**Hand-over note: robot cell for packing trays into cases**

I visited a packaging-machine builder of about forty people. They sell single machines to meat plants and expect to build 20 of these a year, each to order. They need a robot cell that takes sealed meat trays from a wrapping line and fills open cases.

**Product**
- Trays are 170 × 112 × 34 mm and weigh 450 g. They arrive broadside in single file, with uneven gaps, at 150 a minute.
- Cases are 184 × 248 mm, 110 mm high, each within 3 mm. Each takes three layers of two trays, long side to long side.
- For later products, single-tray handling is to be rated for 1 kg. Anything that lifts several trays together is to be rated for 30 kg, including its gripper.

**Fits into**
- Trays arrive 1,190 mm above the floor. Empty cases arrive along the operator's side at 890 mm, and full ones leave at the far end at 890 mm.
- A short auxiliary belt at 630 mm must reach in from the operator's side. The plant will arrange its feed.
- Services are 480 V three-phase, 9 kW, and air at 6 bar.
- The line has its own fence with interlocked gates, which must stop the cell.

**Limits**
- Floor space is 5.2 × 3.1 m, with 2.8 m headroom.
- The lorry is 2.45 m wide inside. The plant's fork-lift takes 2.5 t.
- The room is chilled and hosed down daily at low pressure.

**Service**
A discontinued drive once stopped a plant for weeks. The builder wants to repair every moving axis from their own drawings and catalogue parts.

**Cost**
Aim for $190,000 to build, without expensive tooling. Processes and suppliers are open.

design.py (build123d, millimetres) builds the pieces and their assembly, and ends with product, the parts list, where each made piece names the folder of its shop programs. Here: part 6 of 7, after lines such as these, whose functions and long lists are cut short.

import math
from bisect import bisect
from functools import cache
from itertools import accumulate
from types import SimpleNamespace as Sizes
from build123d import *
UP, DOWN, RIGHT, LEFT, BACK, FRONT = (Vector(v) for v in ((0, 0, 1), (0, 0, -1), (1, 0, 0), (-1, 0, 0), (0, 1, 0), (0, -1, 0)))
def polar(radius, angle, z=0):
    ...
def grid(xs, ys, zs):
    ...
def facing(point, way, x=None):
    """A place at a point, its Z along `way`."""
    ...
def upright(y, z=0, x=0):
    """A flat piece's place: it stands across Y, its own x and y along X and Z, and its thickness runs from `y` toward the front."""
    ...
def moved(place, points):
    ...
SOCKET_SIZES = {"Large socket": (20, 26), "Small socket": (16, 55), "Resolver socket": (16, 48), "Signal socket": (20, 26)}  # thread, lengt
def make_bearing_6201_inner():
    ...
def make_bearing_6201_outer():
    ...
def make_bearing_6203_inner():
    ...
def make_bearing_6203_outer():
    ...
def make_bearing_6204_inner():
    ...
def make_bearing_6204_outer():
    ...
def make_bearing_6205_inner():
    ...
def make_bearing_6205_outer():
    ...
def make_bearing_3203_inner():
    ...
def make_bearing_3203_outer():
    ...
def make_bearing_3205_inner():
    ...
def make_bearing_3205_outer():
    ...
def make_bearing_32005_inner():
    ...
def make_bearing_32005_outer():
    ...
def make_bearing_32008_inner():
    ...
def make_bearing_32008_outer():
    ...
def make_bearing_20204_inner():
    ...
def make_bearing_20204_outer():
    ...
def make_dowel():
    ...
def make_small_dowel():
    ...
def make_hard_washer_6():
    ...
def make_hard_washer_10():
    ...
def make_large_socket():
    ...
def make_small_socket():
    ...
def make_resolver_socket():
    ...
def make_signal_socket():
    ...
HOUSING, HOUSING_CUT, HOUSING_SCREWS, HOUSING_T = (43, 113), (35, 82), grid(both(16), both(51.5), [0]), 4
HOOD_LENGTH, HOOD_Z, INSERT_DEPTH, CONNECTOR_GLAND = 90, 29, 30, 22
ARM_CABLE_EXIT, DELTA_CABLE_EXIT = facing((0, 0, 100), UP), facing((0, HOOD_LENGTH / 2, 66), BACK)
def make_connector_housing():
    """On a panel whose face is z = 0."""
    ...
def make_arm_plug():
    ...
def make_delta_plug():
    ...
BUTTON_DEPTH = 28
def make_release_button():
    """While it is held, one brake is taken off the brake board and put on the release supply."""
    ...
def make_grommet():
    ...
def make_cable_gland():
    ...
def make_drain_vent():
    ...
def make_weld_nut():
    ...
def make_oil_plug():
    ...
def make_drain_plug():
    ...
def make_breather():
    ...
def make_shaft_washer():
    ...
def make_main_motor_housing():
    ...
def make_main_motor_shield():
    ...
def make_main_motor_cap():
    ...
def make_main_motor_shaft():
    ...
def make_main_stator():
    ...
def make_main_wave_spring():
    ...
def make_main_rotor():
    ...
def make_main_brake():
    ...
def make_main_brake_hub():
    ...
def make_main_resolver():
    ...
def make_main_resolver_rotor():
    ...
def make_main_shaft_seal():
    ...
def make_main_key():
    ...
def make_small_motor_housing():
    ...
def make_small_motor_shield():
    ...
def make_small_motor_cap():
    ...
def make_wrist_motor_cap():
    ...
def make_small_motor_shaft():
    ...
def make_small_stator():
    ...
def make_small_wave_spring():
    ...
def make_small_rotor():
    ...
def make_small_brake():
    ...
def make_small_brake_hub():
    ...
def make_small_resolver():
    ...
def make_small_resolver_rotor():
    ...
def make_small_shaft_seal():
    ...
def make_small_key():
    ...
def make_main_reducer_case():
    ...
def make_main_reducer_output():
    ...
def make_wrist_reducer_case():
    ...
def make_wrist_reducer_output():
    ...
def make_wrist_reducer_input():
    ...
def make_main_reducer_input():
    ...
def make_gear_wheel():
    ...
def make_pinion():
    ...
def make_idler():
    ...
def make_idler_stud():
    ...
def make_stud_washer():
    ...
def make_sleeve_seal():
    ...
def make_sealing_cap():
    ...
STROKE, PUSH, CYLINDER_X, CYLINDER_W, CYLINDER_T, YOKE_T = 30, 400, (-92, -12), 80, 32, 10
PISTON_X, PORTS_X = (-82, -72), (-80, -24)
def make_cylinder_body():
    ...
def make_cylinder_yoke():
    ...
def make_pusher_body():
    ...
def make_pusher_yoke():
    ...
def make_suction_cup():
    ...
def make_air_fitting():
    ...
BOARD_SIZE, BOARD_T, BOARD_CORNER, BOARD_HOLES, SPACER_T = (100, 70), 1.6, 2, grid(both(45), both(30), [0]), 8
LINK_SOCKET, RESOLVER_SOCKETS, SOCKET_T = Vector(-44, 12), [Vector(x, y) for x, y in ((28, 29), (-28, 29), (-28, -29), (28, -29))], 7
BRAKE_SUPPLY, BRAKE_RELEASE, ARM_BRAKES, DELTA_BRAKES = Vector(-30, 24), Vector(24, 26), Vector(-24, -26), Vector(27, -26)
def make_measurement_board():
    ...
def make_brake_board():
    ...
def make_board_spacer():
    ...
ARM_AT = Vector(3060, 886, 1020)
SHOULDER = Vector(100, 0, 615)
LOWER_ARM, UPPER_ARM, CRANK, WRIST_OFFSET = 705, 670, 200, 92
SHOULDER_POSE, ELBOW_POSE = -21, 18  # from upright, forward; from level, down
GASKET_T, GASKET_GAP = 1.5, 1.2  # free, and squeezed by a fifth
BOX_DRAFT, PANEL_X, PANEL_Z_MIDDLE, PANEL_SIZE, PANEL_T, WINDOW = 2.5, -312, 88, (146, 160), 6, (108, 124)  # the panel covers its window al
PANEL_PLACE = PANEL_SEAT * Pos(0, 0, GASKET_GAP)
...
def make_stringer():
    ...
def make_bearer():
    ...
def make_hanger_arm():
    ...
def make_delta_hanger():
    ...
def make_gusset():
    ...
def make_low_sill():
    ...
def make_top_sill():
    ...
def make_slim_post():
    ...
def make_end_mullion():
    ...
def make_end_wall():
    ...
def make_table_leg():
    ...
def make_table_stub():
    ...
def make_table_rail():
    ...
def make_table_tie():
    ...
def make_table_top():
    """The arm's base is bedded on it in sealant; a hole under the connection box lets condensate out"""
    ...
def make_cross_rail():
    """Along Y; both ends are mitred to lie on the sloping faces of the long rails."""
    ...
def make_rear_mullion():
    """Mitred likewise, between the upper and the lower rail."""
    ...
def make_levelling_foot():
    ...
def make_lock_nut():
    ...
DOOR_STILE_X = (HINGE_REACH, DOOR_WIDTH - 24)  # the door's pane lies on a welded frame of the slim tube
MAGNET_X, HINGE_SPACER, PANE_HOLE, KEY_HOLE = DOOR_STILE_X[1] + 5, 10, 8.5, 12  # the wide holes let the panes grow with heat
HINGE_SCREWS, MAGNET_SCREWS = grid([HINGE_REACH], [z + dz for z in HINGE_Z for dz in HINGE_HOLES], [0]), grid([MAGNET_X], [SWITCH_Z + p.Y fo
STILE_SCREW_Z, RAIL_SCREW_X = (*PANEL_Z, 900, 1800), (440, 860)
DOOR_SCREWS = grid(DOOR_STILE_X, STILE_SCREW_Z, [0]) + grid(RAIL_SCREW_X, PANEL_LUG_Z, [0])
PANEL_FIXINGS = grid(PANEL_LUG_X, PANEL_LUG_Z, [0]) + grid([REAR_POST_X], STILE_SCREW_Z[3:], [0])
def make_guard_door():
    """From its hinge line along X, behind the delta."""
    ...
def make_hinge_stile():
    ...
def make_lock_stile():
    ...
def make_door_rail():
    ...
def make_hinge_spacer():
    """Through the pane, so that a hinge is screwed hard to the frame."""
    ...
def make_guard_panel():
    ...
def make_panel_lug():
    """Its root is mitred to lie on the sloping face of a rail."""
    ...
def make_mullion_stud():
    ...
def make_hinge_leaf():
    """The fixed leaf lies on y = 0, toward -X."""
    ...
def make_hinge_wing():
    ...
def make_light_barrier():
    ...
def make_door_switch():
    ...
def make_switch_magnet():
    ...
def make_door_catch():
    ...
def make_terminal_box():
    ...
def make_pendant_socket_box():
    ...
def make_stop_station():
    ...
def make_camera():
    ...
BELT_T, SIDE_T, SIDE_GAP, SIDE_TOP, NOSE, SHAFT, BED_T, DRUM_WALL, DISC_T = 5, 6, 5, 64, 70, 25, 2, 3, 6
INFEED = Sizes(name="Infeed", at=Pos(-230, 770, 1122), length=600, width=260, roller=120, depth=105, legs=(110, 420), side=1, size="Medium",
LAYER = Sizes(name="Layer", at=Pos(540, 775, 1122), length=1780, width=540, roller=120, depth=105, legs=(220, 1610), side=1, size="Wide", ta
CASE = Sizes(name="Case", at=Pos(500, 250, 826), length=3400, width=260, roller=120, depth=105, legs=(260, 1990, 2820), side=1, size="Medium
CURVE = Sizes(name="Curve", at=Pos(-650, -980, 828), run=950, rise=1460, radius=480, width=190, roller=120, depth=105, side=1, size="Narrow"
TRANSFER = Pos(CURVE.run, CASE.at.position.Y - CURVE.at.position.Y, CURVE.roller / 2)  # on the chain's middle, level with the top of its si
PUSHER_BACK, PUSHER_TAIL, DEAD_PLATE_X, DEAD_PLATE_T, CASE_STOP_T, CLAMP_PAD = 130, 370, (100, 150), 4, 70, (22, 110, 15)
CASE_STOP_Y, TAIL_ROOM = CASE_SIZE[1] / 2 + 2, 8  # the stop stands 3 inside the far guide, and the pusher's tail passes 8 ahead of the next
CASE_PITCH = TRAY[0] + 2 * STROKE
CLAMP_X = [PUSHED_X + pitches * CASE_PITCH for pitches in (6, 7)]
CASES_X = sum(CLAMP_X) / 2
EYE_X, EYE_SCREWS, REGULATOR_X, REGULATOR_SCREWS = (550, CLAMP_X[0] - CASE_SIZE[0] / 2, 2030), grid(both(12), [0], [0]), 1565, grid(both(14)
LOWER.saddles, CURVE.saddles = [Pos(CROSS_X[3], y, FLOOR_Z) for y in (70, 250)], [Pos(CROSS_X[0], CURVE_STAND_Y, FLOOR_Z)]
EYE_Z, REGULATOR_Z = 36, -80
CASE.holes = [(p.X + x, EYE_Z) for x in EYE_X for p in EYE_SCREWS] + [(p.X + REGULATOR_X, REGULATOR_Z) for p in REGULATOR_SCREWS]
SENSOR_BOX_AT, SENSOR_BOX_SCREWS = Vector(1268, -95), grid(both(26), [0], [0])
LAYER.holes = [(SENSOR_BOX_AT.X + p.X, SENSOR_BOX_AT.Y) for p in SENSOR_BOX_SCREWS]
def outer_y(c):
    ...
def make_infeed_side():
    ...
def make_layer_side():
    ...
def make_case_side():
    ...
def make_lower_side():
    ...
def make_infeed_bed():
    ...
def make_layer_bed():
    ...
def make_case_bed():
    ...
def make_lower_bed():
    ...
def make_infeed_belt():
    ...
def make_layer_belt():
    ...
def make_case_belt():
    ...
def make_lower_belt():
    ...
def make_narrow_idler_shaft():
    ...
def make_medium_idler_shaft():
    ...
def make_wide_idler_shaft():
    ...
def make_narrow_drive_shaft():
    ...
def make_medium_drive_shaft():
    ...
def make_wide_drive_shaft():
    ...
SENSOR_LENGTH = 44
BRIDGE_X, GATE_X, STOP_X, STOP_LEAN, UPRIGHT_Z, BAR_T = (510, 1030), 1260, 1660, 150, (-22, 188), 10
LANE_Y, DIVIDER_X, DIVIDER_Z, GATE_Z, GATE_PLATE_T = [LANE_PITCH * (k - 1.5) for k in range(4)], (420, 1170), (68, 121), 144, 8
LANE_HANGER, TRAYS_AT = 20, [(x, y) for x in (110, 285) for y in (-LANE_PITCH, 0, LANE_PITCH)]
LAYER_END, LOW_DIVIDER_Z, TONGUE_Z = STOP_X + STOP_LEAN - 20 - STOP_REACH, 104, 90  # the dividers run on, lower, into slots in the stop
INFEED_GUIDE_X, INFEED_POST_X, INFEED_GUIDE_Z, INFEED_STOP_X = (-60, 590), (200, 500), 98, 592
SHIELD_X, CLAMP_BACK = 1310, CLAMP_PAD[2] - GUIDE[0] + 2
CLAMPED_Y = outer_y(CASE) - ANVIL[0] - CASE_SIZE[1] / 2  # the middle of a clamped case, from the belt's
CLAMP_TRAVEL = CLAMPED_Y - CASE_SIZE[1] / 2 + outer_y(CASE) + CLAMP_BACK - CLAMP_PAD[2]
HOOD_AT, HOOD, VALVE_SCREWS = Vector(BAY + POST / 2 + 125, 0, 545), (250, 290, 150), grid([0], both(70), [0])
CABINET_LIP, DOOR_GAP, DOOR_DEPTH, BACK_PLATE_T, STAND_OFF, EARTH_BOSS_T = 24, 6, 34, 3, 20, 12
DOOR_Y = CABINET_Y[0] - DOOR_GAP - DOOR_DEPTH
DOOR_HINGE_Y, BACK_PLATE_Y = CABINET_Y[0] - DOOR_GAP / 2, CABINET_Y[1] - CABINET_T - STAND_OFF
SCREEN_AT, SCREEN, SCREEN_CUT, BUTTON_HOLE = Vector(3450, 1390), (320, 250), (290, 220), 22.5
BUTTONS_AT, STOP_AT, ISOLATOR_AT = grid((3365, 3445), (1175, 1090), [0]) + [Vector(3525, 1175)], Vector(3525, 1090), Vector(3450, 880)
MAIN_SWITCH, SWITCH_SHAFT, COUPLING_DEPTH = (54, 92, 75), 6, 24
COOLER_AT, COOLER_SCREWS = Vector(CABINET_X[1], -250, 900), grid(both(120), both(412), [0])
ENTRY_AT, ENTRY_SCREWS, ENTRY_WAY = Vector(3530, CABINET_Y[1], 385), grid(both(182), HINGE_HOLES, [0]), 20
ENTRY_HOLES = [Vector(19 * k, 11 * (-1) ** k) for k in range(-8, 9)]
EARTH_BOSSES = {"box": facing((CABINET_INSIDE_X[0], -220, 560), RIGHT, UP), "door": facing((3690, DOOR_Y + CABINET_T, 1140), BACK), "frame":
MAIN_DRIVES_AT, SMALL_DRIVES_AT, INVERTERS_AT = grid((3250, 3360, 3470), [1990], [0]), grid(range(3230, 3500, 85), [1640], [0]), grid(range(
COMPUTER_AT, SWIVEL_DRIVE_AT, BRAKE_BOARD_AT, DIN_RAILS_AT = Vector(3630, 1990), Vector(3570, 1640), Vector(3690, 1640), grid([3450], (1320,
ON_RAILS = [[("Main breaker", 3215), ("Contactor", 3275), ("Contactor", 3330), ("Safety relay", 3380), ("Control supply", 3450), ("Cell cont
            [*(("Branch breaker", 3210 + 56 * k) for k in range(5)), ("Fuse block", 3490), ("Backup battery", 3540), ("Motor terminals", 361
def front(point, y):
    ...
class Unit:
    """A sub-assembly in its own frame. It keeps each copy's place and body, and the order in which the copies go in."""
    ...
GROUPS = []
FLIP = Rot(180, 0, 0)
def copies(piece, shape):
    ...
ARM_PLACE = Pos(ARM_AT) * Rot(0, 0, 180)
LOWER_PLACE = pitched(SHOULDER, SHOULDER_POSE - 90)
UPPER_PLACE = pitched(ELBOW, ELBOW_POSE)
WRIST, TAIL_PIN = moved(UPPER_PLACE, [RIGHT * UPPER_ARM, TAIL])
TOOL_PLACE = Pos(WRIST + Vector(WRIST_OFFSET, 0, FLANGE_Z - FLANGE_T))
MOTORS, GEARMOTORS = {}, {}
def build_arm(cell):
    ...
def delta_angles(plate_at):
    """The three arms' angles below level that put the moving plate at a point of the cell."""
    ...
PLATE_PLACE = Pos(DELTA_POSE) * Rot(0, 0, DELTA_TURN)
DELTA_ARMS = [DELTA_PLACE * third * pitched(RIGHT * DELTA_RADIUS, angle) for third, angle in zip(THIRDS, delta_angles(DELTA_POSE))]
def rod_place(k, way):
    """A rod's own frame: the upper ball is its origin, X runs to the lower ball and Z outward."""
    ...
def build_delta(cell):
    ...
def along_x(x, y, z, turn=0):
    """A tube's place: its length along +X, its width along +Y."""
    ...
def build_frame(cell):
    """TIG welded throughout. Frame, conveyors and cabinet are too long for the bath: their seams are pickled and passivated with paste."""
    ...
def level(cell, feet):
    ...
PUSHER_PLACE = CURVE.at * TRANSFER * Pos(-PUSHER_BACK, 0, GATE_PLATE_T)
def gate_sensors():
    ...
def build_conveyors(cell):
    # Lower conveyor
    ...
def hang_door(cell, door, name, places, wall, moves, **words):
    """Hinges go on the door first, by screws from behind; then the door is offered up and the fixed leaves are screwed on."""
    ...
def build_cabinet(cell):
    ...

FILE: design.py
def build_guards(cell):
    """The front and the infeed end are open, the far end half so: the cell runs only inside the line's own fence, whose locked gates are wired into its safety circuit."""
    behind = facing((0, DEPTH + POST / 2, 0), BACK, LEFT)
    from_behind = lambda points: [Vector(-p.X, p.Y) for p in points]
    fixings = {"Rear post-1": grid([BAY + PANEL_HOLE_X], PANEL_Z, [0]), "Rear end post-1": grid([LENGTH - PANEL_HOLE_X], PANEL_Z, [0])}
    for post_copy, points in fixings.items():
        cell.rivet_nuts(6, post_copy, behind, from_behind(points))
    cell.put("Guard panel", upright(DEPTH + POST / 2 + GUARD_T), BACK)
    cell.washed_screws(6, 16, behind, from_behind(sum(fixings.values(), PANEL_FIXINGS)), GUARD_T)
    catch = cell.mount("Door catch", facing((BAY - POST / 2, DEPTH + CATCH_Y, SWITCH_Z), LEFT), SWITCH_SCREWS, 5, 10, 4)
    cell.mount("Door switch", behind * Pos(PANEL_HOLE_X - BAY, SWITCH_Z, 0), SWITCH_SCREWS, 5, 10, 4)
    cell.mount("Pendant socket box", facing((POST / 2, DEPTH + PENDANT_BOX_Y, PENDANT_BOX_Z), RIGHT), BOX_SCREWS, 5, 10, 4)

    door = cell.group("guard door", Pos(POST / 2 + 1, DEPTH + POST / 2, 0), "guard door")
    tube_y, on_frame = -GUARD_T - SLIM / 2, facing(FRONT * GUARD_T, BACK, LEFT)
    hinge_stile = door.put("Hinge stile", Pos(DOOR_STILE_X[0], tube_y, GUARD_Z[0]))
    rails = [door.put("Door rail", along_x(DOOR_STILE_X[0] + SLIM / 2, tube_y, z), weld=hinge_stile) for z in PANEL_LUG_Z]
    lock_stile = door.put("Lock stile", Pos(DOOR_STILE_X[1], tube_y, GUARD_Z[0]), RIGHT, weld=rails)
    strike = door.put("Strike plate", upright(tube_y - SLIM / 2, SWITCH_Z, DOOR_STILE_X[1]), weld=lock_stile)
    for tube, xs, zs in ((hinge_stile, DOOR_STILE_X[:1], STILE_SCREW_Z), (lock_stile, DOOR_STILE_X[1:], STILE_SCREW_Z), *((rail, RAIL_SCREW_X, [z]) for rail, z in zip(rails, PANEL_LUG_Z))):
        door.rivet_nuts(6, tube, on_frame, from_behind(grid(xs, zs, [0])))
    door.rivet_nuts(5, lock_stile, on_frame, from_behind(MAGNET_SCREWS))
    door.put("Guard door", upright(0), BACK)
    door.washed_screws(6, 16, on_frame, from_behind(DOOR_SCREWS), GUARD_T)
    door.mount("Switch magnet", on_frame * Pos(-MAGNET_X, SWITCH_Z, GUARD_T), SWITCH_SCREWS, 5, 20, 4)
    door.together([("Hinge spacer", on_frame * Pos(p)) for p in from_behind(HINGE_SCREWS)], BACK, 10)
    hang_door(cell, door, "guard door", [door.frame * facing(UP * z, DOWN, RIGHT) for z in HINGE_Z], GUARD_T + SLIM_WALL, [BACK * 120], holds_by=[catch, strike])

    for k, (x, turn) in enumerate(zip(SLIM_POST_X, (0, 180)), 1):
        at = upright(SILL_Y - SLIM / 2, SWITCH_Z, x) * Rot(0, 0, turn)
        cell.rivet_nuts(5, f"Slim post-{k}", at, SWITCH_SCREWS)
        cell.mount("Light barrier", at, SWITCH_SCREWS, 5, 12, 4)
    cell.mount("Stop station", facing((-POST / 2, DEPTH, STOP_BOX_Z), LEFT), BOX_SCREWS, 5, 10, 4)
    cell.put("Camera", facing(CAMERA_AT, DOWN))
    cell.screws(5, 12, facing(CAMERA_AT, DOWN), CAMERA_SCREWS, 6, room=100)


# ---------------------------------------------------------------- Cables and hoses, mostly
CABLES = []
POWER, SIGNAL, SENSOR, HOSE, WASHDOWN, EARTH = "#202124 rubber", "#3c3f44 rubber", "#e0a31a rubber", "#4d7fb8 rubber", "#b4b8bf rubber", "green and yellow rubber"
ENTRIES = dict(zip(("arm power", "arm signal", "Lower", "Case", "Layer", "Curve", "Infeed", "valves", "doors", "stop", "fence", "camera", "delta power", "delta signal", "swivel", "mains", "earth"), moved(facing(ENTRY_AT, BACK), ENTRY_HOLES)))
LANES = {name: 740 + 20 * k for k, name in enumerate(ENTRIES)}  # where each lies on the cross rails
LYING_Z, OVERHEAD_Z, RISER_Y, DUCT_Y = FLOOR_Z + 10, POST_Z[1] + 10, 1400, -345


def run(body, points, place=Location()):
    """A stretch of cable that is tied to one body."""
    return body, moved(place, [Vector(p) for p in points])


def cable(d, finish, *runs):
    """Straight stretches with bends of 3.2 diameters; from one body to the next it hangs free."""
    through = []
    for body, points in runs:
        legs = [b - a for a, b in zip(points, points[1:])]
        stations = [(points[0], legs[0])]
        for corner, before, after in zip(points[1:], legs, legs[1:]):
            lead = min(3.2 * d * math.tan(math.radians(before.get_angle(after)) / 2), 0.49 * before.length, 0.49 * after.length)
            stations += [(corner - before.normalized() * lead, before), (corner + after.normalized() * lead, after)] * (lead > 0.5)
        through += [[body, [round(v, 1) for v in point], [round(v, 3) for v in way.normalized()]] for point, way in stations + [(points[-1], legs[-1])]]
    CABLES.append({"d": d, "finish": finish, "through": through})


def into(plug, lead):
    """The last two points on the way into a plug."""
    return [plug.position + plug.z_axis.direction * lead, plug.position]


def under(at, height, drop=55):
    """The terminals under a unit on the back plate, and the way from them into the room before it; with negative sizes, those on its top."""
    x, y, z = at.X, BACK_PLATE_Y - 40, at.Y - height / 2
    return [(x, y, z), (x, y, z - drop), (x, DUCT_Y, z - drop)]


def past_shaft(points):
    """The same way, led round the isolator's shaft where it would pass within 30 of it."""
    shaft, way = front(ISOLATOR_AT, DUCT_Y), [Vector(points[0])]
    for end in map(Vector, points[1:]):
        leg = end - way[-1]
        share = (shaft - way[-1]).dot(leg) / leg.length ** 2
        miss = way[-1] + leg * share - shaft
        way += [shaft + RIGHT * math.copysign(60, miss.X)] * (0 < share < 1 and miss.length < 30) + [end]
    return way


def out_of_cabinet(name, at, height):
    hole = ENTRIES[name]
    return past_shaft([*under(at, height), (hole.X, DUCT_Y, 490), (hole.X, DUCT_Y, hole.Z), (hole.X, 120, hole.Z)])


def along_floor(name, x):
    return [(ENTRIES[name].X, LANES[name], LYING_Z), (x, LANES[name], LYING_Z)]


def on_rail(piece, k=0):
    return [Vector(x, at.Y) for at, row in zip(DIN_RAILS_AT, ON_RAILS) for name, x in row if name == piece][k]


def wire_cabinet():
    def link(d, finish, a, a_height, b, b_height):
        cable(d, finish, run("frame", past_shaft(under(a, a_height) + under(b + RIGHT * 12, b_height)[::-1])))

    breaker, relay, supply, controller, fuses, motors, terminals = map(on_rail, ("Main breaker", "Safety relay", "Control supply", "Cell controller", "Fuse block", "Motor terminals", "Supply terminals"))
    first, second, branches = on_rail("Contactor"), on_rail("Contactor", 1), [on_rail("Branch breaker", k) for k in range(5)]
    mains, hinge_x = ENTRIES["mains"], CABINET_X[1] - 56

    def over_hinge(k, start, end):
        """Door leads hang beside the hinge in a loop of 570 between ties 500 apart; with the door at 180 degrees they need 530."""
        beside = lambda *points: [Vector(p) + Vector(6 * (k % 3), 0, 6 * (k // 3)) for p in points]
        return (run("cabinet door", [*start, *beside((hinge_x - 60, DOOR_Y + 15, 1000), (hinge_x, DOOR_Y + 15, 1000), (hinge_x, DOOR_Y + 50, 1000))]),
                run("frame", [*beside((hinge_x, DOOR_Y + 90, 500), (hinge_x, DUCT_Y, 500)), *end]))

    cable(15, POWER, run("frame", [*out_of_cabinet("mains", terminals, 90), (mains.X, 500, mains.Z), (mains.X, 900, 8), (mains.X, DEPTH + 200, 8)]))
    cable(13, POWER, run("frame", [*under(terminals + LEFT * 16, 90, 85), *under(ISOLATOR_AT, MAIN_SWITCH[1], 85)[::-1]]))
    cable(13, POWER, run("frame", [*under(ISOLATOR_AT, -MAIN_SWITCH[1], -85), *under(breaker + LEFT * 12, 90, 85)[::-1]]))

    # Earth, 6 mm2: box, door and frame each have their own wire from the supply terminals.
    lugs = {name: moved(at, [Vector(0, y, EARTH_BOSS_T + 2.5) for y in (40, 6)]) for name, at in EARTH_BOSSES.items()}
    cable(5, EARTH, run("frame", [*under(terminals, 90), (CABINET_X[0] + 60, DUCT_Y, 560), *lugs["box"]]))
    cable(5, EARTH, *over_hinge(0, lugs["door"][::-1], under(terminals, 90)[::-1]))
    cable(5, EARTH, run("frame", [*out_of_cabinet("earth", terminals, 90), *lugs["frame"]]))

    # 480 V
    link(11, POWER, breaker, 90, first, 85)
    link(11, POWER, first, 85, second, 85)
    for branch, (row, height) in zip(branches, ((MAIN_DRIVES_AT, 260), (SMALL_DRIVES_AT, 200), (INVERTERS_AT, 150))):
        link(11, POWER, second, 85, branch, 90)
        link(9, POWER, branch, 90, row[0], height)
        for a, b in zip(row, row[1:]):
            link(9, POWER, a, height, b, height)
        for drive in row * (row is not INVERTERS_AT):
            link(8, POWER, drive, height, motors, 90)
    for branch in branches[3:]:
        link(11, POWER, breaker, 90, branch, 90)
    link(8, POWER, branches[3], 90, supply, 125)
    cable(8, POWER, run("frame", [*under(branches[4], 90), (3700, DUCT_Y, COOLER_AT.Z + 160), (3700, COOLER_AT.Y, COOLER_AT.Z + 260), COOLER_AT + UP * 260]))

    # Field bus, 24 V and safe torque off come to one end of each row of drives, and loop on from drive to drive.
    for row, height in ((MAIN_DRIVES_AT, 260), (SMALL_DRIVES_AT, 200), (INVERTERS_AT, 150)):
        for d, source, shift in ((6, (COMPUTER_AT, 260), -24), (5, (fuses, 90), -16), (5, (relay, 100), -8)):
            ends = [source, *((at + RIGHT * shift, height) for at in row[::-1])]
            for a, b in zip(ends, ends[1:]):
                link(d, SIGNAL, *a, *b)

    # 24 V and signals
    link(7, SIGNAL, supply, 125, fuses, 90)
    for unit, height in ((relay, 100), (controller, 120), (COMPUTER_AT, 260), (SWIVEL_DRIVE_AT, 200)):
        link(6, SIGNAL, fuses, 90, unit, height)
    for contactor in (first, second):
        link(5, SIGNAL, relay, 100, contactor, 85)
    for unit, height in ((controller, 120), (SWIVEL_DRIVE_AT, 200), (on_rail("Backup battery"), 100)):
        link(6, SIGNAL, unit, height, COMPUTER_AT, 260)
    for unit, height in ((controller, 120), (SWIVEL_DRIVE_AT, 200)):
        link(5, SIGNAL, relay, 100, unit, height)
    for plug, (unit, height) in ((BRAKE_SUPPLY, (second, 85)), (BRAKE_RELEASE, (COMPUTER_AT, 260)), (ARM_BRAKES, (motors, 90)), (DELTA_BRAKES, (motors, 90))):
        at, out, y = BRAKE_BOARD_AT + plug, Vector(0, math.copysign(1, plug.Y)), BACK_PLATE_Y - BACK_PLATE_T - SPACER_T - 6
        cable(7, SIGNAL, run("frame", past_shaft([front(at + out * 7, y), front(at + out * 60, y), front(at + out * 60, DUCT_Y), *under(unit, height)[::-1]])))
    for unit, height in ((second, 85), (motors, 90)):
        link(6, SIGNAL, fuses, 90, unit, height)
    for k, (at, depth, source, height) in enumerate([(SCREEN_AT, 55, controller, 120), (STOP_AT, 50, relay, 100), *((at, 48, controller, 120) for at in BUTTONS_AT)], 1):
        start = [front(at, DOOR_Y + depth), front(at, DOOR_Y + 90), (hinge_x - 140, DOOR_Y + 90, 1000)]
        cable(5, SIGNAL, *over_hinge(k, start, [(hinge_x, DUCT_Y, 1200), *under(source, height)[::-1]]))


def wire_cell():
    for (name, place), inverter in zip(GEARMOTORS.items(), INVERTERS_AT):
        before, box = into(place * Pos(0, -175, 140), 70)
        floor = {"Case": [], "Curve": [*along_floor(name, 100), (100, before.Y, LYING_Z)]}.get(name, along_floor(name, before.X))
        cable(10, WASHDOWN, run("frame", [*out_of_cabinet(name, inverter, 150), *floor, *[(before.X, before.Y, LYING_Z)] * (before.Z > LYING_Z + 80), before, box]))

    def to_valves(x, z):
        return [(HOOD_AT.X + x, 210, HOOD_AT.Z + z), (HOOD_AT.X + x, CABINET_T + 70, HOOD_AT.Z + z)]

    def up_to_box(x):
        y = TABLE_Y[0] - TABLE_TUBE / 2 - 18
        return [(x, LANES["valves"], LYING_Z), (x, y, LYING_Z), (x, y, TABLE_RAIL_Z - 80)]

    cable(8, SENSOR, run("frame", [*out_of_cabinet("valves", on_rail("Cell controller"), 120), along_floor("valves", 0)[0], *up_to_box(TERMINAL_BOX_X + 70)]))
    cable(8, SENSOR, run("frame", [*up_to_box(TERMINAL_BOX_X + 30)[::-1], along_floor("valves", HOOD_AT.X + 40)[1], (HOOD_AT.X + 40, 210, LYING_Z), *to_valves(40, -45)]))
    side_y, under_z = CASE.at.position.Y - outer_y(CASE), CASE.at.position.Z - CASE.depth - 22
    for k, x in enumerate(CASE.at.position.X + x for x in EYE_X):
        z = CASE.at.position.Z + EYE_Z + 44
        cable(5, SENSOR, run("frame", [(x, side_y - 46, z), (x, 30, z), (x, 30, under_z), (x, 210, under_z), (HOOD_AT.X - 40 + 12 * k, 210, under_z), *to_valves(12 * k - 40, 45)]))

    stop = CURVE.at * TRANSFER * Pos(0, CASE_STOP_Y + SIDE_T + SENSOR_LENGTH, CASE_STOP_T / 2)
    from_curve = lambda x, y, k: [(x, y, 690), (x, 210 + 6 * k, 620), (HOOD_AT.X - 30 + 8 * k, 210 + 6 * k, 620), *to_valves(8 * k - 30, 20)]
    x, y, z = stop.position
    cable(5, SENSOR, run("frame", [(x, y, z), (x, 540, z), (x, 590, z - 60), *from_curve(x, 590, 0)]))
    box = LAYER.at * Pos(SENSOR_BOX_AT.X, -outer_y(LAYER) - 15, SENSOR_BOX_AT.Y)
    for k, (x, y, z) in enumerate(moved(LAYER.at * Pos(0, 0, SENSOR_LENGTH), gate_sensors())):
        down = [(x - 50, box.position.Y - 20, z - 10), (x - 20 + 14 * k, box.position.Y, z - 100), (x - 20 + 14 * k, box.position.Y, box.position.Z + 8)]
        cable(4, SENSOR, run("layer gate", [(x, y, z), (x, y, z + 20)]), run("frame", [(x - 4 + 6 * k, y - 50, z + 75), (x - 4 + 6 * k, box.position.Y, z + 75), *down]))
    x, y, z = box.position
    cable(6, SENSOR, run("frame", [(x, y, z - 105), (x, y, HOOD_AT.Z - 30), (HOOD_AT.X + 20, y, HOOD_AT.Z - 30), *to_valves(20, -30)]))

    # Compressed air, 6 bar
    regulator = CASE.at * Pos(REGULATOR_X, -outer_y(CASE) - 30, REGULATOR_Z - 182)
    cable(12, HOSE, run("frame", [(2200, DEPTH + 200, 6), (2200, 900, 6), (2200, 640, 6), (2200, 640, 380), (2200, regulator.position.Y, 380), *into(regulator * facing(RIGHT * 34, RIGHT), 101)]))
    cable(10, HOSE, run("frame", [*into(regulator * facing(LEFT * 34, LEFT), 90)[::-1], (1850, 210, HOOD_AT.Z + 20), *to_valves(40, 20)]))
    cable(5, SENSOR, run("frame", [*into(regulator * facing((-34, 0, -20), LEFT), 90)[::-1], (1850, 210, HOOD_AT.Z), *to_valves(40, 0)]))
    for k, port in enumerate(PORTS_X):
        for n, x in enumerate(CASE.at.position.X + x + 40 for x in CLAMP_X):
            y, z = side_y - CLAMP_BACK + port, CASE.at.position.Z + SIDE_TOP + GATE_PLATE_T + CYLINDER_T / 2
            cable(4, HOSE, run("frame", [(x, y, z), (x + 30, y, z), (x + 30, y, under_z), (x + 30, 210, under_z), (HOOD_AT.X + 10 * k + 20 * n, 210, under_z), *to_valves(10 * k + 20 * n, 45)]))
        x, y, z = (PUSHER_PLACE * Pos(port + (STROKE - PUSH) * (k == 0), CYLINDER_W / 2, CYLINDER_T / 2)).position
        cable(4, HOSE, run("frame", [(x, y, z), (x, y + 25, z), *from_curve(x, y + 25, k + 1)]))
        x, z = LAYER.at.position.X + GATE_X - GATE_PLATE_T - CYLINDER_T / 2, LAYER.at.position.Z + GATE_Z - port
        cable(4, WASHDOWN, run("frame", [(x, LAYER.at.position.Y - 40, z), (x, 650, z), (x - 60, 560, z), (x - 60, 430 + 6 * k, 1130), (x - 60, 430 + 6 * k, 480), *to_valves(10 * k - 20, -20)]))

    # Safety circuit and camera
    relay, switch_y, foot = on_rail("Safety relay"), SILL_Y - SLIM / 2 - 14, SWITCH_Z - 32
    cable(6, SENSOR, run("frame", [*out_of_cabinet("doors", relay, 100), *along_floor("doors", 2570), (2570, switch_y, LYING_Z), (SLIM_POST_X[1] + 6, switch_y, 420), (SLIM_POST_X[1] + 6, switch_y, foot)]))
    cable(6, SENSOR, run("frame", [(x, switch_y - 8, z) for x, z in ((SLIM_POST_X[1] - 6, foot), (SLIM_POST_X[1] - 6, LOW_Z - 20), (SLIM_POST_X[0], LOW_Z - 20), (SLIM_POST_X[0], foot))]))
    cable(9, SIGNAL, run("frame", [*out_of_cabinet("stop", relay, 100), *along_floor("stop", 100), (100, RISER_Y, LYING_Z), (100, DEPTH + PENDANT_BOX_Y, 480), (100, DEPTH + PENDANT_BOX_Y, PENDANT_BOX_Z - 45)]))
    cable(6, SIGNAL, run("frame", [(100, DEPTH + PENDANT_BOX_Y - 35, PENDANT_BOX_Z), (100, RISER_Y - 20, PENDANT_BOX_Z), (100, RISER_Y - 20, 1100), (-85, RISER_Y - 20, 1100), (-85, DEPTH, 1100), (-85, DEPTH, STOP_BOX_Z - 42)]))
    switch = Vector(BAY - PANEL_HOLE_X, DEPTH + POST / 2 + 12, SWITCH_Z - 32)
    cable(5, SIGNAL, run("frame", [*out_of_cabinet("doors", relay, 100), *along_floor("doors", BAY + 80), (BAY + 80, switch.Y, 335), (switch.X, switch.Y, 335), switch]))
    lock = Vector(BAY - POST / 2 - 16, DEPTH + CATCH_Y, SWITCH_Z - 32)
    cable(5, SIGNAL, run("frame", [*out_of_cabinet("doors", relay, 100), *along_floor("doors", lock.X), (lock.X, lock.Y - 40, LYING_Z), lock + DOWN * 400, lock]))
    wall_x = LENGTH - POST / 2 - 15
    slack = [(wall_x, y, z) for y, z in ((900, LYING_Z), (900, 1860), (945, 1890), (1020, 1740), (1030, 1600), (980, 1490), (1000, 1410), (1150, 1350), (1430, 1330), (1430, 8), (DEPTH + 200, 8))]
    cable(8, POWER, run("frame", [*out_of_cabinet("fence", relay, 100), (ENTRIES["fence"].X, 700, LYING_Z), *slack]))  # to the gate switches of the line's fence
    level = CAMERA_AT.Z - 25
    cable(7, SIGNAL, run("frame", [*overhead("camera", COMPUTER_AT, 260, 80), (80, RISER_Y, level), (0, RISER_Y - 150, level), (0, CAMERA_AT.Y + 26, level)]))


def overhead(name, at, height, x):
    """From the cabinet up the rear corner and along the top beams."""
    hole = ENTRIES[name]
    y = RISER_Y - (hole.X - ENTRIES["camera"].X)
    return [*out_of_cabinet(name, at, height), (hole.X, y, LYING_Z), (hole.X, y, OVERHEAD_Z), (x, y, OVERHEAD_Z)]


def wire_arm():
    panel = ARM_PLACE * PANEL_PLACE
    plugs = [panel * Pos(PANEL_CONNECTOR) * ARM_CABLE_EXIT * Pos(0, 0, CONNECTOR_GLAND), panel * Pos(PANEL_SOCKET + UP * SOCKET_SIZES["Signal socket"][1]), panel * Pos(PANEL_AIR + UP * 14)]
    behind = lambda k, y: [(plugs[k].position.X, y, LYING_Z + 30), *into(plugs[k], y - plugs[k].position.Y)]
    for k, (name, d, finish, source) in enumerate((("arm power", 19, POWER, (on_rail("Motor terminals"), 90)), ("arm signal", 10, SIGNAL, (COMPUTER_AT, 260)))):
        cable(d, finish, run("frame", [*out_of_cabinet(name, *source), (ENTRIES[name].X, 1100, LYING_Z + 30), *behind(k, 1280 + 25 * k)]))
    cable(6, HOSE, run("frame", [(HOOD_AT.X, CABINET_T + 70, HOOD_AT.Z - 45), (HOOD_AT.X, 210, HOOD_AT.Z - 45), (HOOD_AT.X, 210, LYING_Z), (HOOD_AT.X, 1330, LYING_Z), *behind(2, 1330)]))

    # Behind the panel: signals to the board, and the brake pairs by way of the release buttons
    in_panel = lambda *points: moved(PANEL_PLACE, [Vector(p) for p in points])
    link, *resolvers = moved(PANEL_BOARD * FLIP * Pos(0, 0, PANEL_STUD + BOARD_T + SOCKET_T), [LINK_SOCKET, *RESOLVER_SOCKETS])
    x, y, _ = PANEL_SOCKET
    cable(6, SIGNAL, run("frame", in_panel((x, y, 0), (x, y, -42), (-58, y, -42), (-58, y, link.Z - 45), link + DOWN * 45, link), ARM_PLACE))
    for x, y, z in PANEL_BUTTONS:
        cable(3, SIGNAL, run("frame", in_panel((x, y, z - BUTTON_DEPTH), (x, y, -45), (PANEL_CONNECTOR.X, y, -45), (PANEL_CONNECTOR.X, y, PANEL_T - INSERT_DEPTH)), ARM_PLACE))
    x, z = PANEL_CONNECTOR.X + HOUSING_CUT[0] / 2 - 0.5, PANEL_T + 4 - INSERT_DEPTH
    power = [in_panel((x, y, z), (x + 45, y, z - 15)) for y in (-27, -9, 9, 27)]
    signal, air = (in_panel(p + DOWN * PANEL_T, p + DOWN * 48, (100, p.Y, -48)) for p in (PANEL_SOCKET, PANEL_AIR))
    resolvers = [in_panel(p, p + DOWN * 40) for p in resolvers]

    # The harness lies in the base in one loose turn and rises through the sleeve to its gland, so that a metre of it takes the axis's twist.
    ways, gland_z = list(HARNESS), DECK_TOP + LID_T + SLEEVE_COLLAR[1]
    top = gland_z + GLAND_T + 32

    def rise(d, start, *points):
        way = ways.pop([size for size, _ in ways].index(d))[1]
        coil = [polar(125 + way.X, angle, 45 + way.Y) for angle in range(220, 501, 40)]
        return run("frame", [*start, *coil, way + Vector(-70, 0, 45), way + UP * 45, way + UP * 90], ARM_PLACE), run("turret", [way + UP * gland_z, way + UP * top, *points], ARM_PLACE)

    local = lambda plug: ARM_PLACE.inverse() * plug
    for k, (d, finish, starts) in enumerate(((9, POWER, power), (6, SIGNAL, resolvers))):
        before, plug = into(local(MOTORS["arm base"].plugs[k]), 45)
        cable(d, finish, *rise(d, starts[0], (-95, -70 - 12 * k, top), (-95, -70 - 12 * k, before.Z), before, plug))
        for axis, start in zip(("shoulder", "elbow"), starts[1:]):
            before, plug = into(local(MOTORS[axis].plugs[k]), 45)
            cable(d, finish, *rise(d, start, (before.X, before.Y, top), before, plug))

    # Through both arms to the wrist and the tool
    (x, _, z), (_, beside_tool) = LINE_ENTRY, BUNDLE[1]
    wrist, tool = ARM_PLACE * Pos(WRIST), ARM_PLACE * TOOL_PLACE
    valve_z, half = -TOOL_T - EJECTOR[2] / 2, EJECTOR[0] / 2

    def at_tool(shift):
        """A loose coil on the tool's top winds and unwinds with the wrist's 300 degrees."""
        coil = [polar(150 + shift.X - angle / 20, -110 + angle, 24 + shift.Z) for angle in range(0, 321, 40)]
        drop = [TOOL_CABLE_HOLE + RIGHT * shift.X + UP * z for z in (40, valve_z)]
        return [run("wrist housing", [Vector(p) + shift for p in ((40, -100, 45), (70, -130, 0), (40, -150, -100))], wrist),
                run("layer tool", [*coil, *drop, (shift.X, TOOL_VALVE_Y - EJECTOR[1] / 2, valve_z)], tool)]

    def at_motor(plug):
        """A bow beside the fork, and straight into the plug."""
        before, end = into(wrist.inverse() * plug, 30)
        return [run("wrist housing", [(0, before.Y, 75), before + LEFT * 50, before, end], wrist)]

    # Between the two glands at the elbow lies a service loop of 600, bowed round the elbow's axis beyond the rocker; with the arms at 135 degrees it needs 450.
    ends = [*map(at_motor, MOTORS["wrist"].plugs), at_tool(beside_tool * -1), at_tool(beside_tool)]
    for (finish, start), (d, shift), end in zip(((POWER, power[3]), (SIGNAL, resolvers[3]), (SIGNAL, signal), (HOSE, air)), BUNDLE, ends):
        beside = lambda *points: [Vector(p) + shift for p in points]
        out_of_lower = beside((0, 34, 0), (0, -28, 0), (140, -28, 0), (LINE_EXIT.X - 60, -10, 0), (LINE_EXIT.X, -10, 0), (LINE_EXIT.X, LOOP_Y, 0), (LOWER_ARM - 90, LOOP_Y, 36), (LOWER_ARM - 25, LOOP_Y, 36))
        into_upper = beside((25, LOOP_Y, 36), (90, LOOP_Y, 36), (x, LOOP_Y, z), (x, 0, z), (300, 0, 18), (500, 0, 4), (590, 0, 4), (590, 0, 70))
        cable(d, finish, *rise(d, start, *beside((70, 48, top), (70, 48, 480), (SHOULDER.X, 50, 540), (SHOULDER.X, 50, 580))),
              run("lower arm", out_of_lower, ARM_PLACE * LOWER_PLACE), run("upper arm", into_upper, ARM_PLACE * UPPER_PLACE), *end)

    # In the tool: air and signals from the valve to both ejectors, two hoses to each cylinder, and vacuum to each cup
    low = -TOOL_T - EJECTOR[2]
    for side in (-1, 1):
        for d, finish, x in ((6, HOSE, 6), (4, SIGNAL, -6)):
            y = TOOL_VALVE_Y + side * 8
            cable(d, finish, run("layer tool", [(x, y, low), (x, y, low - 30), (x, side * EJECTOR_Y, low - 30), (x, side * EJECTOR_Y, low)], tool))
        for port, y in zip(PORTS_X, (TOOL_VALVE_Y + 6, TOOL_VALVE_Y - 8)):
            x = side * (YOKE_X + port)
            cable(4, HOSE, run("layer tool", [(side * half, y, valve_z), (x, y, valve_z), (x, -CYLINDER_W / 2, valve_z)], tool))
    for k, at in enumerate(TOOL_SLIDES, 1):
        for cup in moved(at * Pos(CUP_PLATE_X, 0, CUP_PLATE_T - CARRIER_Z - TOOL_T - STEM_THREAD), TOOL_CUPS):
            x, y = math.copysign(1, cup.X), math.copysign(EJECTOR_Y, cup.Y)
            port = [(x * 20, y, low), (x * 20, y, low - 12)] if abs(cup.X) < YOKE_X / 2 else [(x * half, y, valve_z), (x * (half + 15), y, valve_z)]
            cable(4, HOSE, run("layer tool", port, tool), run(f"gap {k}", [cup + UP * 12, cup], tool))

def wire_delta():
    hatch = DELTA_PLACE * Pos(0, 0, HEAD_Z + HEAD_T + DELTA_LID_T + GASKET_GAP)
    before, gland = into(hatch * DELTA_CONNECTOR * DELTA_CABLE_EXIT * Pos(0, 0, CONNECTOR_GLAND), 130)
    cable(18, POWER, run("frame", [*overhead("delta power", on_rail("Motor terminals"), 90, 1300), (1100, before.Y, OVERHEAD_Z), before, gland]))
    feeds = (("delta signal", 10, SIGNAL, COMPUTER_AT, 260, "Signal socket"), ("swivel", 6, POWER, SWIVEL_DRIVE_AT, 200, "Small socket"))
    for at, (name, d, finish, source, height, piece) in zip(DELTA_SOCKETS, feeds):
        plug = hatch * Pos(at + UP * SOCKET_SIZES[piece][1])
        cable(d, finish, run("frame", [*overhead(name, source, height, 1000), (800, 620, OVERHEAD_Z), *into(plug, OVERHEAD_Z - plug.position.Z)]))
    power, (signal, swivel) = (hatch * DELTA_CONNECTOR).position + DOWN * INSERT_DEPTH, moved(hatch, [p + DOWN * DELTA_HATCH_T for p in DELTA_SOCKETS])
    for p in DELTA_BUTTONS:
        lead = [p + UP * BUTTON_DEPTH, p + UP * 90, *(BUTTON_LEAD_HOLE + UP * z for z in (60, HEAD_Z + 80))]
        cable(4, SIGNAL, run("frame", [*moved(DELTA_PLACE, lead), power + DOWN * 40, power]))
    link, *resolvers = moved(DELTA_PLACE * Pos(0, 0, HEAD_Z + HEAD_T + SPACER_T + BOARD_T + SOCKET_T), [LINK_SOCKET, *RESOLVER_SOCKETS])
    for k, pad in enumerate(resolvers[:3], 1):
        plugs = MOTORS[f"delta {k}"].plugs
        cable(7, POWER, run("frame", [power, (power.X, power.Y, plugs[0].position.Z), *into(plugs[0], 35)]))
        cable(5, SIGNAL, run("frame", [pad, (pad.X, pad.Y, plugs[1].position.Z), *into(plugs[1], 25)]))
    cable(8, SIGNAL, run("frame", [signal, signal + DOWN * 50, link + UP * 50, link]))

    # The fourth axis's lead and the vacuum hose are clipped to the second arm and one of its rods.
    hole, shoulder = (DELTA_PLACE * Pos(SWIVEL_HOLE)).position, DELTA_PLACE * THIRDS[1] * Pos(DELTA_RADIUS, 0, 0)
    beside_post, beam_z = (BAY + 20, POST / 2 + 8), POST_Z[1] - BEAM_H - 8
    starts = ([swivel, swivel + DOWN * 40, hole + UP * (HEAD_Z + 90), hole + UP * 70],
              [(HOOD_AT.X - 40, CABINET_T + 70, HOOD_AT.Z), (HOOD_AT.X - 40, 190, HOOD_AT.Z), (beside_post[0], 190, HOOD_AT.Z), (*beside_post, HOOD_AT.Z + 80), (*beside_post, beam_z), (beside_post[0], DELTA_AT.Y - 45, beam_z), *moved(shoulder, [(60, -45, 228), (60, -45, 70)])])
    ends = ([(0, 60, MOVING_T / 2 + 30), (0, 24, MOVING_T / 2 + 30)], [(0, 0, MOVING_T / 2 + SWIVEL_T + 30), (0, 0, MOVING_T / 2 + SWIVEL_T + 14)])
    for k, (start, end) in enumerate(zip(starts, ends)):
        cable(6, POWER, run("frame", start), run("delta 2", [(70, -28, 6 * k), (ARM_TUBE_X[1] - 30, -26, 6 * k)], DELTA_ARMS[1]),
              run("rod 2a", [(x, 3 - 6 * k, -1) for x in (130, DELTA_ROD - 150)], rod_place(2, FRONT)), run("moving plate", end, PLATE_PLACE * Rot(0, 0, -30)))


# ---------------------------------------------------------------- The work cycle
def arm_at(x, y, z):
    """The arm's axes, from its drawn pose, that put the tool's cups at a point, square to the conveyors."""
    reach = Vector(x, y, z + CUP_REACH + FLANGE_T - FLANGE_Z) - ARM_AT
    turn = math.degrees(math.atan2(-reach.Y, -reach.X))
    out, up = math.hypot(reach.X, reach.Y) - WRIST_OFFSET - SHOULDER.X, reach.Z - SHOULDER.Z
    span = math.hypot(out, up)
    lean = math.atan2(out, up) - math.acos((LOWER_ARM ** 2 + span ** 2 - UPPER_ARM ** 2) / (2 * LOWER_ARM * span))
    drop = math.atan2(LOWER_ARM * math.cos(lean) - up, out - LOWER_ARM * math.sin(lean))
    return {"arm base": turn, "shoulder": math.degrees(lean) - SHOULDER_POSE, "elbow": math.degrees(drop) - ELBOW_POSE, "wrist": -turn}


def delta_at(x, y, lift, turn):
    return {"delta rotation": turn, **{f"delta {k}": a - b for k, (a, b) in enumerate(zip(delta_angles((x, y, DELTA_POSE.Z + lift)), delta_angles(DELTA_POSE)), 1)}}


def work_cycle():
    """The delta moves two trays from the infeed to the lanes, while the arm takes a layer, parts it and lowers it into two clamped cases.
    Two new cases are pushed on while the case belt stands, and it steps one pitch after each, with the clamps open.
    At full rate the controller starts the second push together with the first belt step; this overlap isn't shown here."""
    layer = (LAYER.at.position.X + LAYER_END - TRAY[0], LAYER.at.position.Y - LANE_PITCH / 2)
    case, home = (CASE.at.position.X + CASES_X, CASE.at.position.Y + CLAMPED_Y), dict.fromkeys(("arm base", "shoulder", "elbow", "wrist"), 0)
    pick, place = (c.at.position.Z + c.roller / 2 + BELT_T + TRAY[2] + floor for c, floor in ((LAYER, 0), (CASE, 4)))
    arm = [arm_at(*layer, 1500), arm_at(*layer, 1340), arm_at(*layer, pick), arm_at(*layer, 1380), arm_at(2110, 480, 1380), arm_at(*case, 1360),
           arm_at(*case, place), arm_at(*case, place), arm_at(*case, 1360), arm_at(2200, 600, 1460), arm_at(2400, 820, 1620), home]
    infeed, row, delta = (INFEED.at.position.X + INFEED_STOP_X - TRAY[1] / 2, INFEED.at.position.Y), LAYER.at.position.X + TRAYS_AT[0][0], []
    for lane in (LAYER.at.position.Y - LANE_PITCH, LAYER.at.position.Y):
        delta += [delta_at(*infeed, 80, 90), delta_at(*infeed, 0, 90), delta_at(*infeed, 80, 90), delta_at(row, lane, 80, 0), delta_at(row, lane, 0, 0), delta_at(row, lane, 80, 0)]
    delta[-1] = delta_at(DELTA_POSE.X, DELTA_POSE.Y, 0, 0)
    show, half_step = [], math.degrees(CASE_PITCH / (CASE.roller + BELT_T))
    for k, moves in enumerate(zip(arm, delta)):
        filling = 4 <= k <= 8
        cylinders = {"gap 1": STROKE * filling, "gap 2": STROKE * filling, "case clamp 1": CLAMP_TRAVEL * filling, "case clamp 2": CLAMP_TRAVEL * filling,
                     "layer gate": STROKE * (1 <= k <= 4), "case pusher": PUSH * max(0, 1 - abs(k % 6 - 1) / 2)}
        belts = {**{f"{name.lower()} drive": 150 * (k + 1) for name in GEARMOTORS}, "case drive": half_step * sum(step <= k for step in (2, 3, 10, 11))}
        values = {**moves[0], **moves[1], **cylinders, **belts}
        show.append({"move": {name: round(value, 1) for name, value in values.items()}, "seconds": 0.5})
    return show


def build_cell():
    cell = Unit("cell")
    feet = build_frame(cell)
    on_table = upright(TABLE_Y[0] - TABLE_TUBE / 2, TABLE_RAIL_Z, TERMINAL_BOX_X)
    cell.rivet_nuts(5, "Table rail-1", on_table, TERMINAL_BOX_SCREWS)
    cell.mount("Terminal box", on_table, TERMINAL_BOX_SCREWS, 5, 40, 32)
    in_hood = facing(HOOD_AT + BACK * CABINET_T, BACK)
    cell.weld_nuts("Valve hood-1", in_hood, VALVE_SCREWS, CABINET_T)
    cell.mount("Valve terminal", in_hood, VALVE_SCREWS, 5, 10, 4)
    level(cell, feet + build_conveyors(cell))
    build_arm(cell)
    build_delta(cell)
    for x, y in TRAYS_AT:
        cell.put("Tray", LAYER.at * Pos(x, y, LAYER.roller / 2 + BELT_T), BACK, 700, rests="Layer belt-1")
    build_cabinet(cell)
    build_guards(cell)
    wire_cabinet()
    wire_cell()
    wire_arm()
    wire_delta()
    return GROUPS + cell.steps


if __name__ == "__main__":
    order = build_cell()
    assembly = Compound(children=[
        *copies("Bearing 6201 inner", make_bearing_6201_inner()),  # Bearing 6201 inner
        *copies("Bearing 6201 outer", make_bearing_6201_outer()),  # Bearing 6201 outer
        *copies("Bearing 6203 inner", make_bearing_6203_inner()),  # Bearing 6203 inner
        *copies("Bearing 6203 outer", make_bearing_6203_outer()),  # Bearing 6203 outer
        *copies("Bearing 6204 inner", make_bearing_6204_inner()),  # Bearing 6204 inner
        *copies("Bearing 6204 outer", make_bearing_6204_outer()),  # Bearing 6204 outer
        *copies("Bearing 6205 inner", make_bearing_6205_inner()),  # Bearing 6205 inner
        *copies("Bearing 6205 outer", make_bearing_6205_outer()),  # Bearing 6205 outer
        *copies("Bearing 3203 inner", make_bearing_3203_inner()),  # Bearing 3203 inner
        *copies("Bearing 3203 outer", make_bearing_3203_outer()),  # Bearing 3203 outer
        *copies("Bearing 3205 inner", make_bearing_3205_inner()),  # Bearing 3205 inner
        *copies("Bearing 3205 outer", make_bearing_3205_outer()),  # Bearing 3205 outer
        *copies("Bearing 32005 inner", make_bearing_32005_inner()),  # Bearing 32005 inner
        *copies("Bearing 32005 outer", make_bearing_32005_outer()),  # Bearing 32005 outer
        *copies("Bearing 32008 inner", make_bearing_32008_inner()),  # Bearing 32008 inner
        *copies("Bearing 32008 outer", make_bearing_32008_outer()),  # Bearing 32008 outer
        *copies("Bearing 20204 inner", make_bearing_20204_inner()),  # Bearing 20204 inner
        *copies("Bearing 20204 outer", make_bearing_20204_outer()),  # Bearing 20204 outer
        *copies("Dowel", make_dowel()),  # Dowel
        *copies("Small dowel", make_small_dowel()),  # Small dowel
        *copies("Hard washer 6", make_hard_washer_6()),  # Hard washer 6
        *copies("Hard washer 10", make_hard_washer_10()),  # Hard washer 10
        *copies("Large socket", make_large_socket()),  # Large socket
        *copies("Small socket", make_small_socket()),  # Small socket
        *copies("Resolver socket", make_resolver_socket()),  # Resolver socket
        *copies("Signal socket", make_signal_socket()),  # Signal socket
        *copies("Connector housing", make_connector_housing()),  # Connector housing
        *copies("Arm plug", make_arm_plug()),  # Arm plug
        *copies("Delta plug", make_delta_plug()),  # Delta plug
        *copies("Release button", make_release_button()),  # Release button
        *copies("Grommet", make_grommet()),  # Grommet
        *copies("Cable gland", make_cable_gland()),  # Cable gland
        *copies("Drain vent", make_drain_vent()),  # Drain vent
        *copies("Weld nut", make_weld_nut()),  # Weld nut
        *copies("Oil plug", make_oil_plug()),  # Oil plug
        *copies("Drain plug", make_drain_plug()),  # Drain plug
        *copies("Breather", make_breather()),  # Breather
        *copies("Shaft washer", make_shaft_washer()),  # Shaft washer
        *copies("Main motor housing", make_main_motor_housing()),  # Main motor housing
        *copies("Main motor shield", make_main_motor_shield()),  # Main motor shield
        *copies("Main motor cap", make_main_motor_cap()),  # Main motor cap
        *copies("Main motor shaft", make_main_motor_shaft()),  # Main motor shaft
        *copies("Main stator", make_main_stator()),  # Main stator
        *copies("Main wave spring", make_main_wave_spring()),  # Main wave spring
        *copies("Main rotor", make_main_rotor()),  # Main rotor
        *copies("Main brake", make_main_brake()),  # Main brake
        *copies("Main brake hub", make_main_brake_hub()),  # Main brake hub
        *copies("Main resolver", make_main_resolver()),  # Main resolver
        *copies("Main resolver rotor", make_main_resolver_rotor()),  # Main resolver rotor
        *copies("Main shaft seal", make_main_shaft_seal()),  # Main shaft seal
        *copies("Main key", make_main_key()),  # Main key
        *copies("Small motor housing", make_small_motor_housing()),  # Small motor housing
        *copies("Small motor shield", make_small_motor_shield()),  # Small motor shield
        *copies("Small motor cap", make_small_motor_cap()),  # Small motor cap
        *copies("Wrist motor cap", make_wrist_motor_cap()),  # Wrist motor cap
        *copies("Small motor shaft", make_small_motor_shaft()),  # Small motor shaft
        *copies("Small stator", make_small_stator()),  # Small stator
        *copies("Small wave spring", make_small_wave_spring()),  # Small wave spring
        *copies("Small rotor", make_small_rotor()),  # Small rotor
        *copies("Small brake", make_small_brake()),  # Small brake
        *copies("Small brake hub", make_small_brake_hub()),  # Small brake hub
        *copies("Small resolver", make_small_resolver()),  # Small resolver
        *copies("Small resolver rotor", make_small_resolver_rotor()),  # Small resolver rotor
        *copies("Small shaft seal", make_small_shaft_seal()),  # Small shaft seal
        *copies("Small key", make_small_key()),  # Small key
        *copies("Main reducer case", make_main_reducer_case()),  # Main reducer case
        *copies("Main reducer output", make_main_reducer_output()),  # Main reducer output
        *copies("Wrist reducer case", make_wrist_reducer_case()),  # Wrist reducer case
        *copies("Wrist reducer output", make_wrist_reducer_output()),  # Wrist reducer output
        *copies("Wrist reducer input", make_wrist_reducer_input()),  # Wrist reducer input
        *copies("Main reducer input", make_main_reducer_input()),  # Main reducer input
        *copies("Gear wheel", make_gear_wheel()),  # Gear wheel
        *copies("Pinion", make_pinion()),  # Pinion
        *copies("Idler", make_idler()),  # Idler
        *copies("Idler stud", make_idler_stud()),  # Idler stud
        *copies("Stud washer", make_stud_washer()),  # Stud washer
        *copies("Sleeve seal", make_sleeve_seal()),  # Sleeve seal
        *copies("Sealing cap", make_sealing_cap()),  # Sealing cap
        *copies("Cylinder body", make_cylinder_body()),  # Cylinder body
        *copies("Cylinder yoke", make_cylinder_yoke()),  # Cylinder yoke
        *copies("Pusher body", make_pusher_body()),  # Pusher body
        *copies("Pusher yoke", make_pusher_yoke()),  # Pusher yoke
        *copies("Suction cup", make_suction_cup()),  # Suction cup
        *copies("Air fitting", make_air_fitting()),  # Air fitting
        *copies("Measurement board", make_measurement_board()),  # Measurement board
        *copies("Brake board", make_brake_board()),  # Brake board
        *copies("Board spacer", make_board_spacer()),  # Board spacer
        *copies("Arm base", make_arm_base()),  # Arm base
        *copies("Connector panel", make_connector_panel()),  # Connector panel
        *copies("Panel gasket", make_panel_gasket()),  # Panel gasket
        *copies("Board stud", make_board_stud()),  # Board stud
        *copies("Deck", make_deck()),  # Deck
        *copies("Deck lid", make_deck_lid()),  # Deck lid
        *copies("Cable sleeve", make_cable_sleeve()),  # Cable sleeve
        *copies("Harness gland", make_harness_gland()),  # Harness gland
        *copies("Shoulder cheek", make_shoulder_cheek()),  # Shoulder cheek
        *copies("Elbow cheek", make_elbow_cheek()),  # Elbow cheek
        *copies("Shoulder gear cover", make_shoulder_gear_cover()),  # Shoulder gear cover
        *copies("Elbow gear cover", make_elbow_gear_cover()),  # Elbow gear cover
        *copies("Shoulder gasket", make_shoulder_gasket()),  # Shoulder gasket
        *copies("Elbow gasket", make_elbow_gasket()),  # Elbow gasket
        *copies("Lower arm", make_lower_arm()),  # Lower arm
        *copies("Hub cover", make_hub_cover()),  # Hub cover
        *copies("Hatch gasket", make_hatch_gasket()),  # Hatch gasket
        *copies("Hub gland", make_hub_gland()),  # Hub gland
        *copies("Elbow gland", make_elbow_gland()),  # Elbow gland
        *copies("Neck plug", make_neck_plug()),  # Neck plug
        *copies("Upper arm", make_upper_arm()),  # Upper arm
        *copies("Elbow shim", make_elbow_shim()),  # Elbow shim
        *copies("Wrist shim", make_wrist_shim()),  # Wrist shim
        *copies("Elbow seal", make_elbow_seal()),  # Elbow seal
        *copies("Wrist seal", make_wrist_seal()),  # Wrist seal
        *copies("Elbow pin", make_elbow_pin()),  # Elbow pin
        *copies("Rocker pin", make_rocker_pin()),  # Rocker pin
        *copies("Wrist pin", make_wrist_pin()),  # Wrist pin
        *copies("Crank", make_crank()),  # Crank
        *copies("Rocker", make_rocker()),  # Rocker
        *copies("Rocker cap", make_rocker_cap()),  # Rocker cap
        *copies("Long rod", make_long_rod()),  # Long rod
        *copies("Short rod", make_short_rod()),  # Short rod
        *copies("Pin spacer", make_pin_spacer()),  # Pin spacer
        *copies("Rod seal", make_rod_seal()),  # Rod seal
        *copies("Retaining ring", make_retaining_ring()),  # Retaining ring
        *copies("Link pin", make_link_pin()),  # Link pin
        *copies("Crank pin", make_crank_pin()),  # Crank pin
        *copies("Crank pin nut", make_crank_pin_nut()),  # Crank pin nut
        *copies("Wrist housing", make_wrist_housing()),  # Wrist housing
        *copies("Tool flange", make_tool_flange()),  # Tool flange
        *copies("Tool box", make_tool_box()),  # Tool box
        *copies("Tool spigot", make_tool_spigot()),  # Tool spigot
        *copies("Tool pin", make_tool_pin()),  # Tool pin
        *copies("Cup carrier", make_cup_carrier()),  # Cup carrier
        *copies("Cup plate", make_cup_plate()),  # Cup plate
        *copies("Vacuum ejector", make_vacuum_ejector()),  # Vacuum ejector
        *copies("Tool valve", make_tool_valve()),  # Tool valve
        *copies("Stem nut", make_stem_nut()),  # Stem nut
        *copies("Cup stem", make_cup_stem()),  # Cup stem
        *copies("Delta base plate", make_delta_base_plate()),  # Delta base plate
        *copies("Delta lid", make_delta_lid()),  # Delta lid
        *copies("Lid gasket", make_lid_gasket()),  # Lid gasket
        *copies("Bowl gasket", make_bowl_gasket()),  # Bowl gasket
        *copies("Delta hatch", make_delta_hatch()),  # Delta hatch
        *copies("Delta bowl", make_delta_bowl()),  # Delta bowl
        *copies("Hub seal", make_hub_seal()),  # Hub seal
        *copies("Delta mount", make_delta_mount()),  # Delta mount
        *copies("Delta gearbox case", make_delta_gearbox_case()),  # Delta gearbox case
        *copies("Delta gearbox output", make_delta_gearbox_output()),  # Delta gearbox output
        *copies("Delta gearbox input", make_delta_gearbox_input()),  # Delta gearbox input
        *copies("Delta hub", make_delta_hub()),  # Delta hub
        *copies("Delta elbow", make_delta_elbow()),  # Delta elbow
        *copies("Ball stud", make_ball_stud()),  # Ball stud
        *copies("Ball cup", make_ball_cup()),  # Ball cup
        *copies("Rod end", make_rod_end()),  # Rod end
        *copies("Spring anchor", make_spring_anchor()),  # Spring anchor
        *copies("Rod spring", make_rod_spring()),  # Rod spring
        *copies("Arm tube", make_arm_tube()),  # Arm tube
        *copies("Rod tube", make_rod_tube()),  # Rod tube
        *copies("Moving plate", make_moving_plate()),  # Moving plate
        *copies("Swivel case", make_swivel_case()),  # Swivel case
        *copies("Swivel output", make_swivel_output()),  # Swivel output
        *copies("Picker plate", make_picker_plate()),  # Picker plate
        *copies("Picker seal", make_picker_seal()),  # Picker seal
        *copies("Bore plug", make_bore_plug()),  # Bore plug
        *copies("Front post", make_front_post()),  # Front post
        *copies("Cabinet post", make_cabinet_post()),  # Cabinet post
        *copies("End post", make_end_post()),  # End post
        *copies("Rear end post", make_rear_end_post()),  # Rear end post
        *copies("Rear post", make_rear_post()),  # Rear post
        *copies("Hinge post", make_hinge_post()),  # Hinge post
        *copies("Post cap", make_post_cap()),  # Post cap
        *copies("Foot plate", make_foot_plate()),  # Foot plate
        *copies("Leg plate", make_leg_plate()),  # Leg plate
        *copies("Bay rail", make_bay_rail()),  # Bay rail
        *copies("Front rail", make_front_rail()),  # Front rail
        *copies("Cabinet rail", make_cabinet_rail()),  # Cabinet rail
        *copies("Rear rail", make_rear_rail()),  # Rear rail
        *copies("Top beam", make_top_beam()),  # Top beam
        *copies("Camera beam", make_camera_beam()),  # Camera beam
        *copies("Post tie", make_post_tie()),  # Post tie
        *copies("Stringer", make_stringer()),  # Stringer
        *copies("Bearer", make_bearer()),  # Bearer
        *copies("Hanger arm", make_hanger_arm()),  # Hanger arm
        *copies("Delta hanger", make_delta_hanger()),  # Delta hanger
        *copies("Gusset", make_gusset()),  # Gusset
        *copies("Low sill", make_low_sill()),  # Low sill
        *copies("Top sill", make_top_sill()),  # Top sill
        *copies("Slim post", make_slim_post()),  # Slim post
        *copies("End mullion", make_end_mullion()),  # End mullion
        *copies("End wall", make_end_wall()),  # End wall
        *copies("Table leg", make_table_leg()),  # Table leg
        *copies("Table stub", make_table_stub()),  # Table stub
        *copies("Table rail", make_table_rail()),  # Table rail
        *copies("Table tie", make_table_tie()),  # Table tie
        *copies("Table top", make_table_top()),  # Table top
        *copies("Cross rail", make_cross_rail()),  # Cross rail
        *copies("Rear mullion", make_rear_mullion()),  # Rear mullion
        *copies("Levelling foot", make_levelling_foot()),  # Levelling foot
        *copies("Lock nut", make_lock_nut()),  # Lock nut
        *copies("Guard door", make_guard_door()),  # Guard door
        *copies("Hinge stile", make_hinge_stile()),  # Hinge stile
        *copies("Lock stile", make_lock_stile()),  # Lock stile
        *copies("Door rail", make_door_rail()),  # Door rail
        *copies("Hinge spacer", make_hinge_spacer()),  # Hinge spacer
        *copies("Guard panel", make_guard_panel()),  # Guard panel
        *copies("Panel lug", make_panel_lug()),  # Panel lug
        *copies("Mullion stud", make_mullion_stud()),  # Mullion stud
        *copies("Hinge leaf", make_hinge_leaf()),  # Hinge leaf
        *copies("Hinge wing", make_hinge_wing()),  # Hinge wing
        *copies("Light barrier", make_light_barrier()),  # Light barrier
        *copies("Door switch", make_door_switch()),  # Door switch
        *copies("Switch magnet", make_switch_magnet()),  # Switch magnet
        *copies("Door catch", make_door_catch()),  # Door catch
        *copies("Terminal box", make_terminal_box()),  # Terminal box
        *copies("Pendant socket box", make_pendant_socket_box()),  # Pendant socket box
        *copies("Stop station", make_stop_station()),  # Stop station
        *copies("Camera", make_camera()),  # Camera
        *copies("Infeed side", make_infeed_side()),  # Infeed side
        *copies("Layer side", make_layer_side()),  # Layer side
        *copies("Case side", make_case_side()),  # Case side
        *copies("Lower side", make_lower_side()),  # Lower side
        *copies("Infeed bed", make_infeed_bed()),  # Infeed bed
        *copies("Layer bed", make_layer_bed()),  # Layer bed
        *copies("Case bed", make_case_bed()),  # Case bed
        *copies("Lower bed", make_lower_bed()),  # Lower bed
        *copies("Infeed belt", make_infeed_belt()),  # Infeed belt
        *copies("Layer belt", make_layer_belt()),  # Layer belt
        *copies("Case belt", make_case_belt()),  # Case belt
        *copies("Lower belt", make_lower_belt()),  # Lower belt
        *copies("Narrow idler shaft", make_narrow_idler_shaft()),  # Narrow idler shaft
        *copies("Medium idler shaft", make_medium_idler_shaft()),  # Medium idler shaft
        *copies("Wide idler shaft", make_wide_idler_shaft()),  # Wide idler shaft
        *copies("Narrow drive shaft", make_narrow_drive_shaft()),  # Narrow drive shaft
        *copies("Medium drive shaft", make_medium_drive_shaft()),  # Medium drive shaft
        *copies("Wide drive shaft", make_wide_drive_shaft()),  # Wide drive shaft
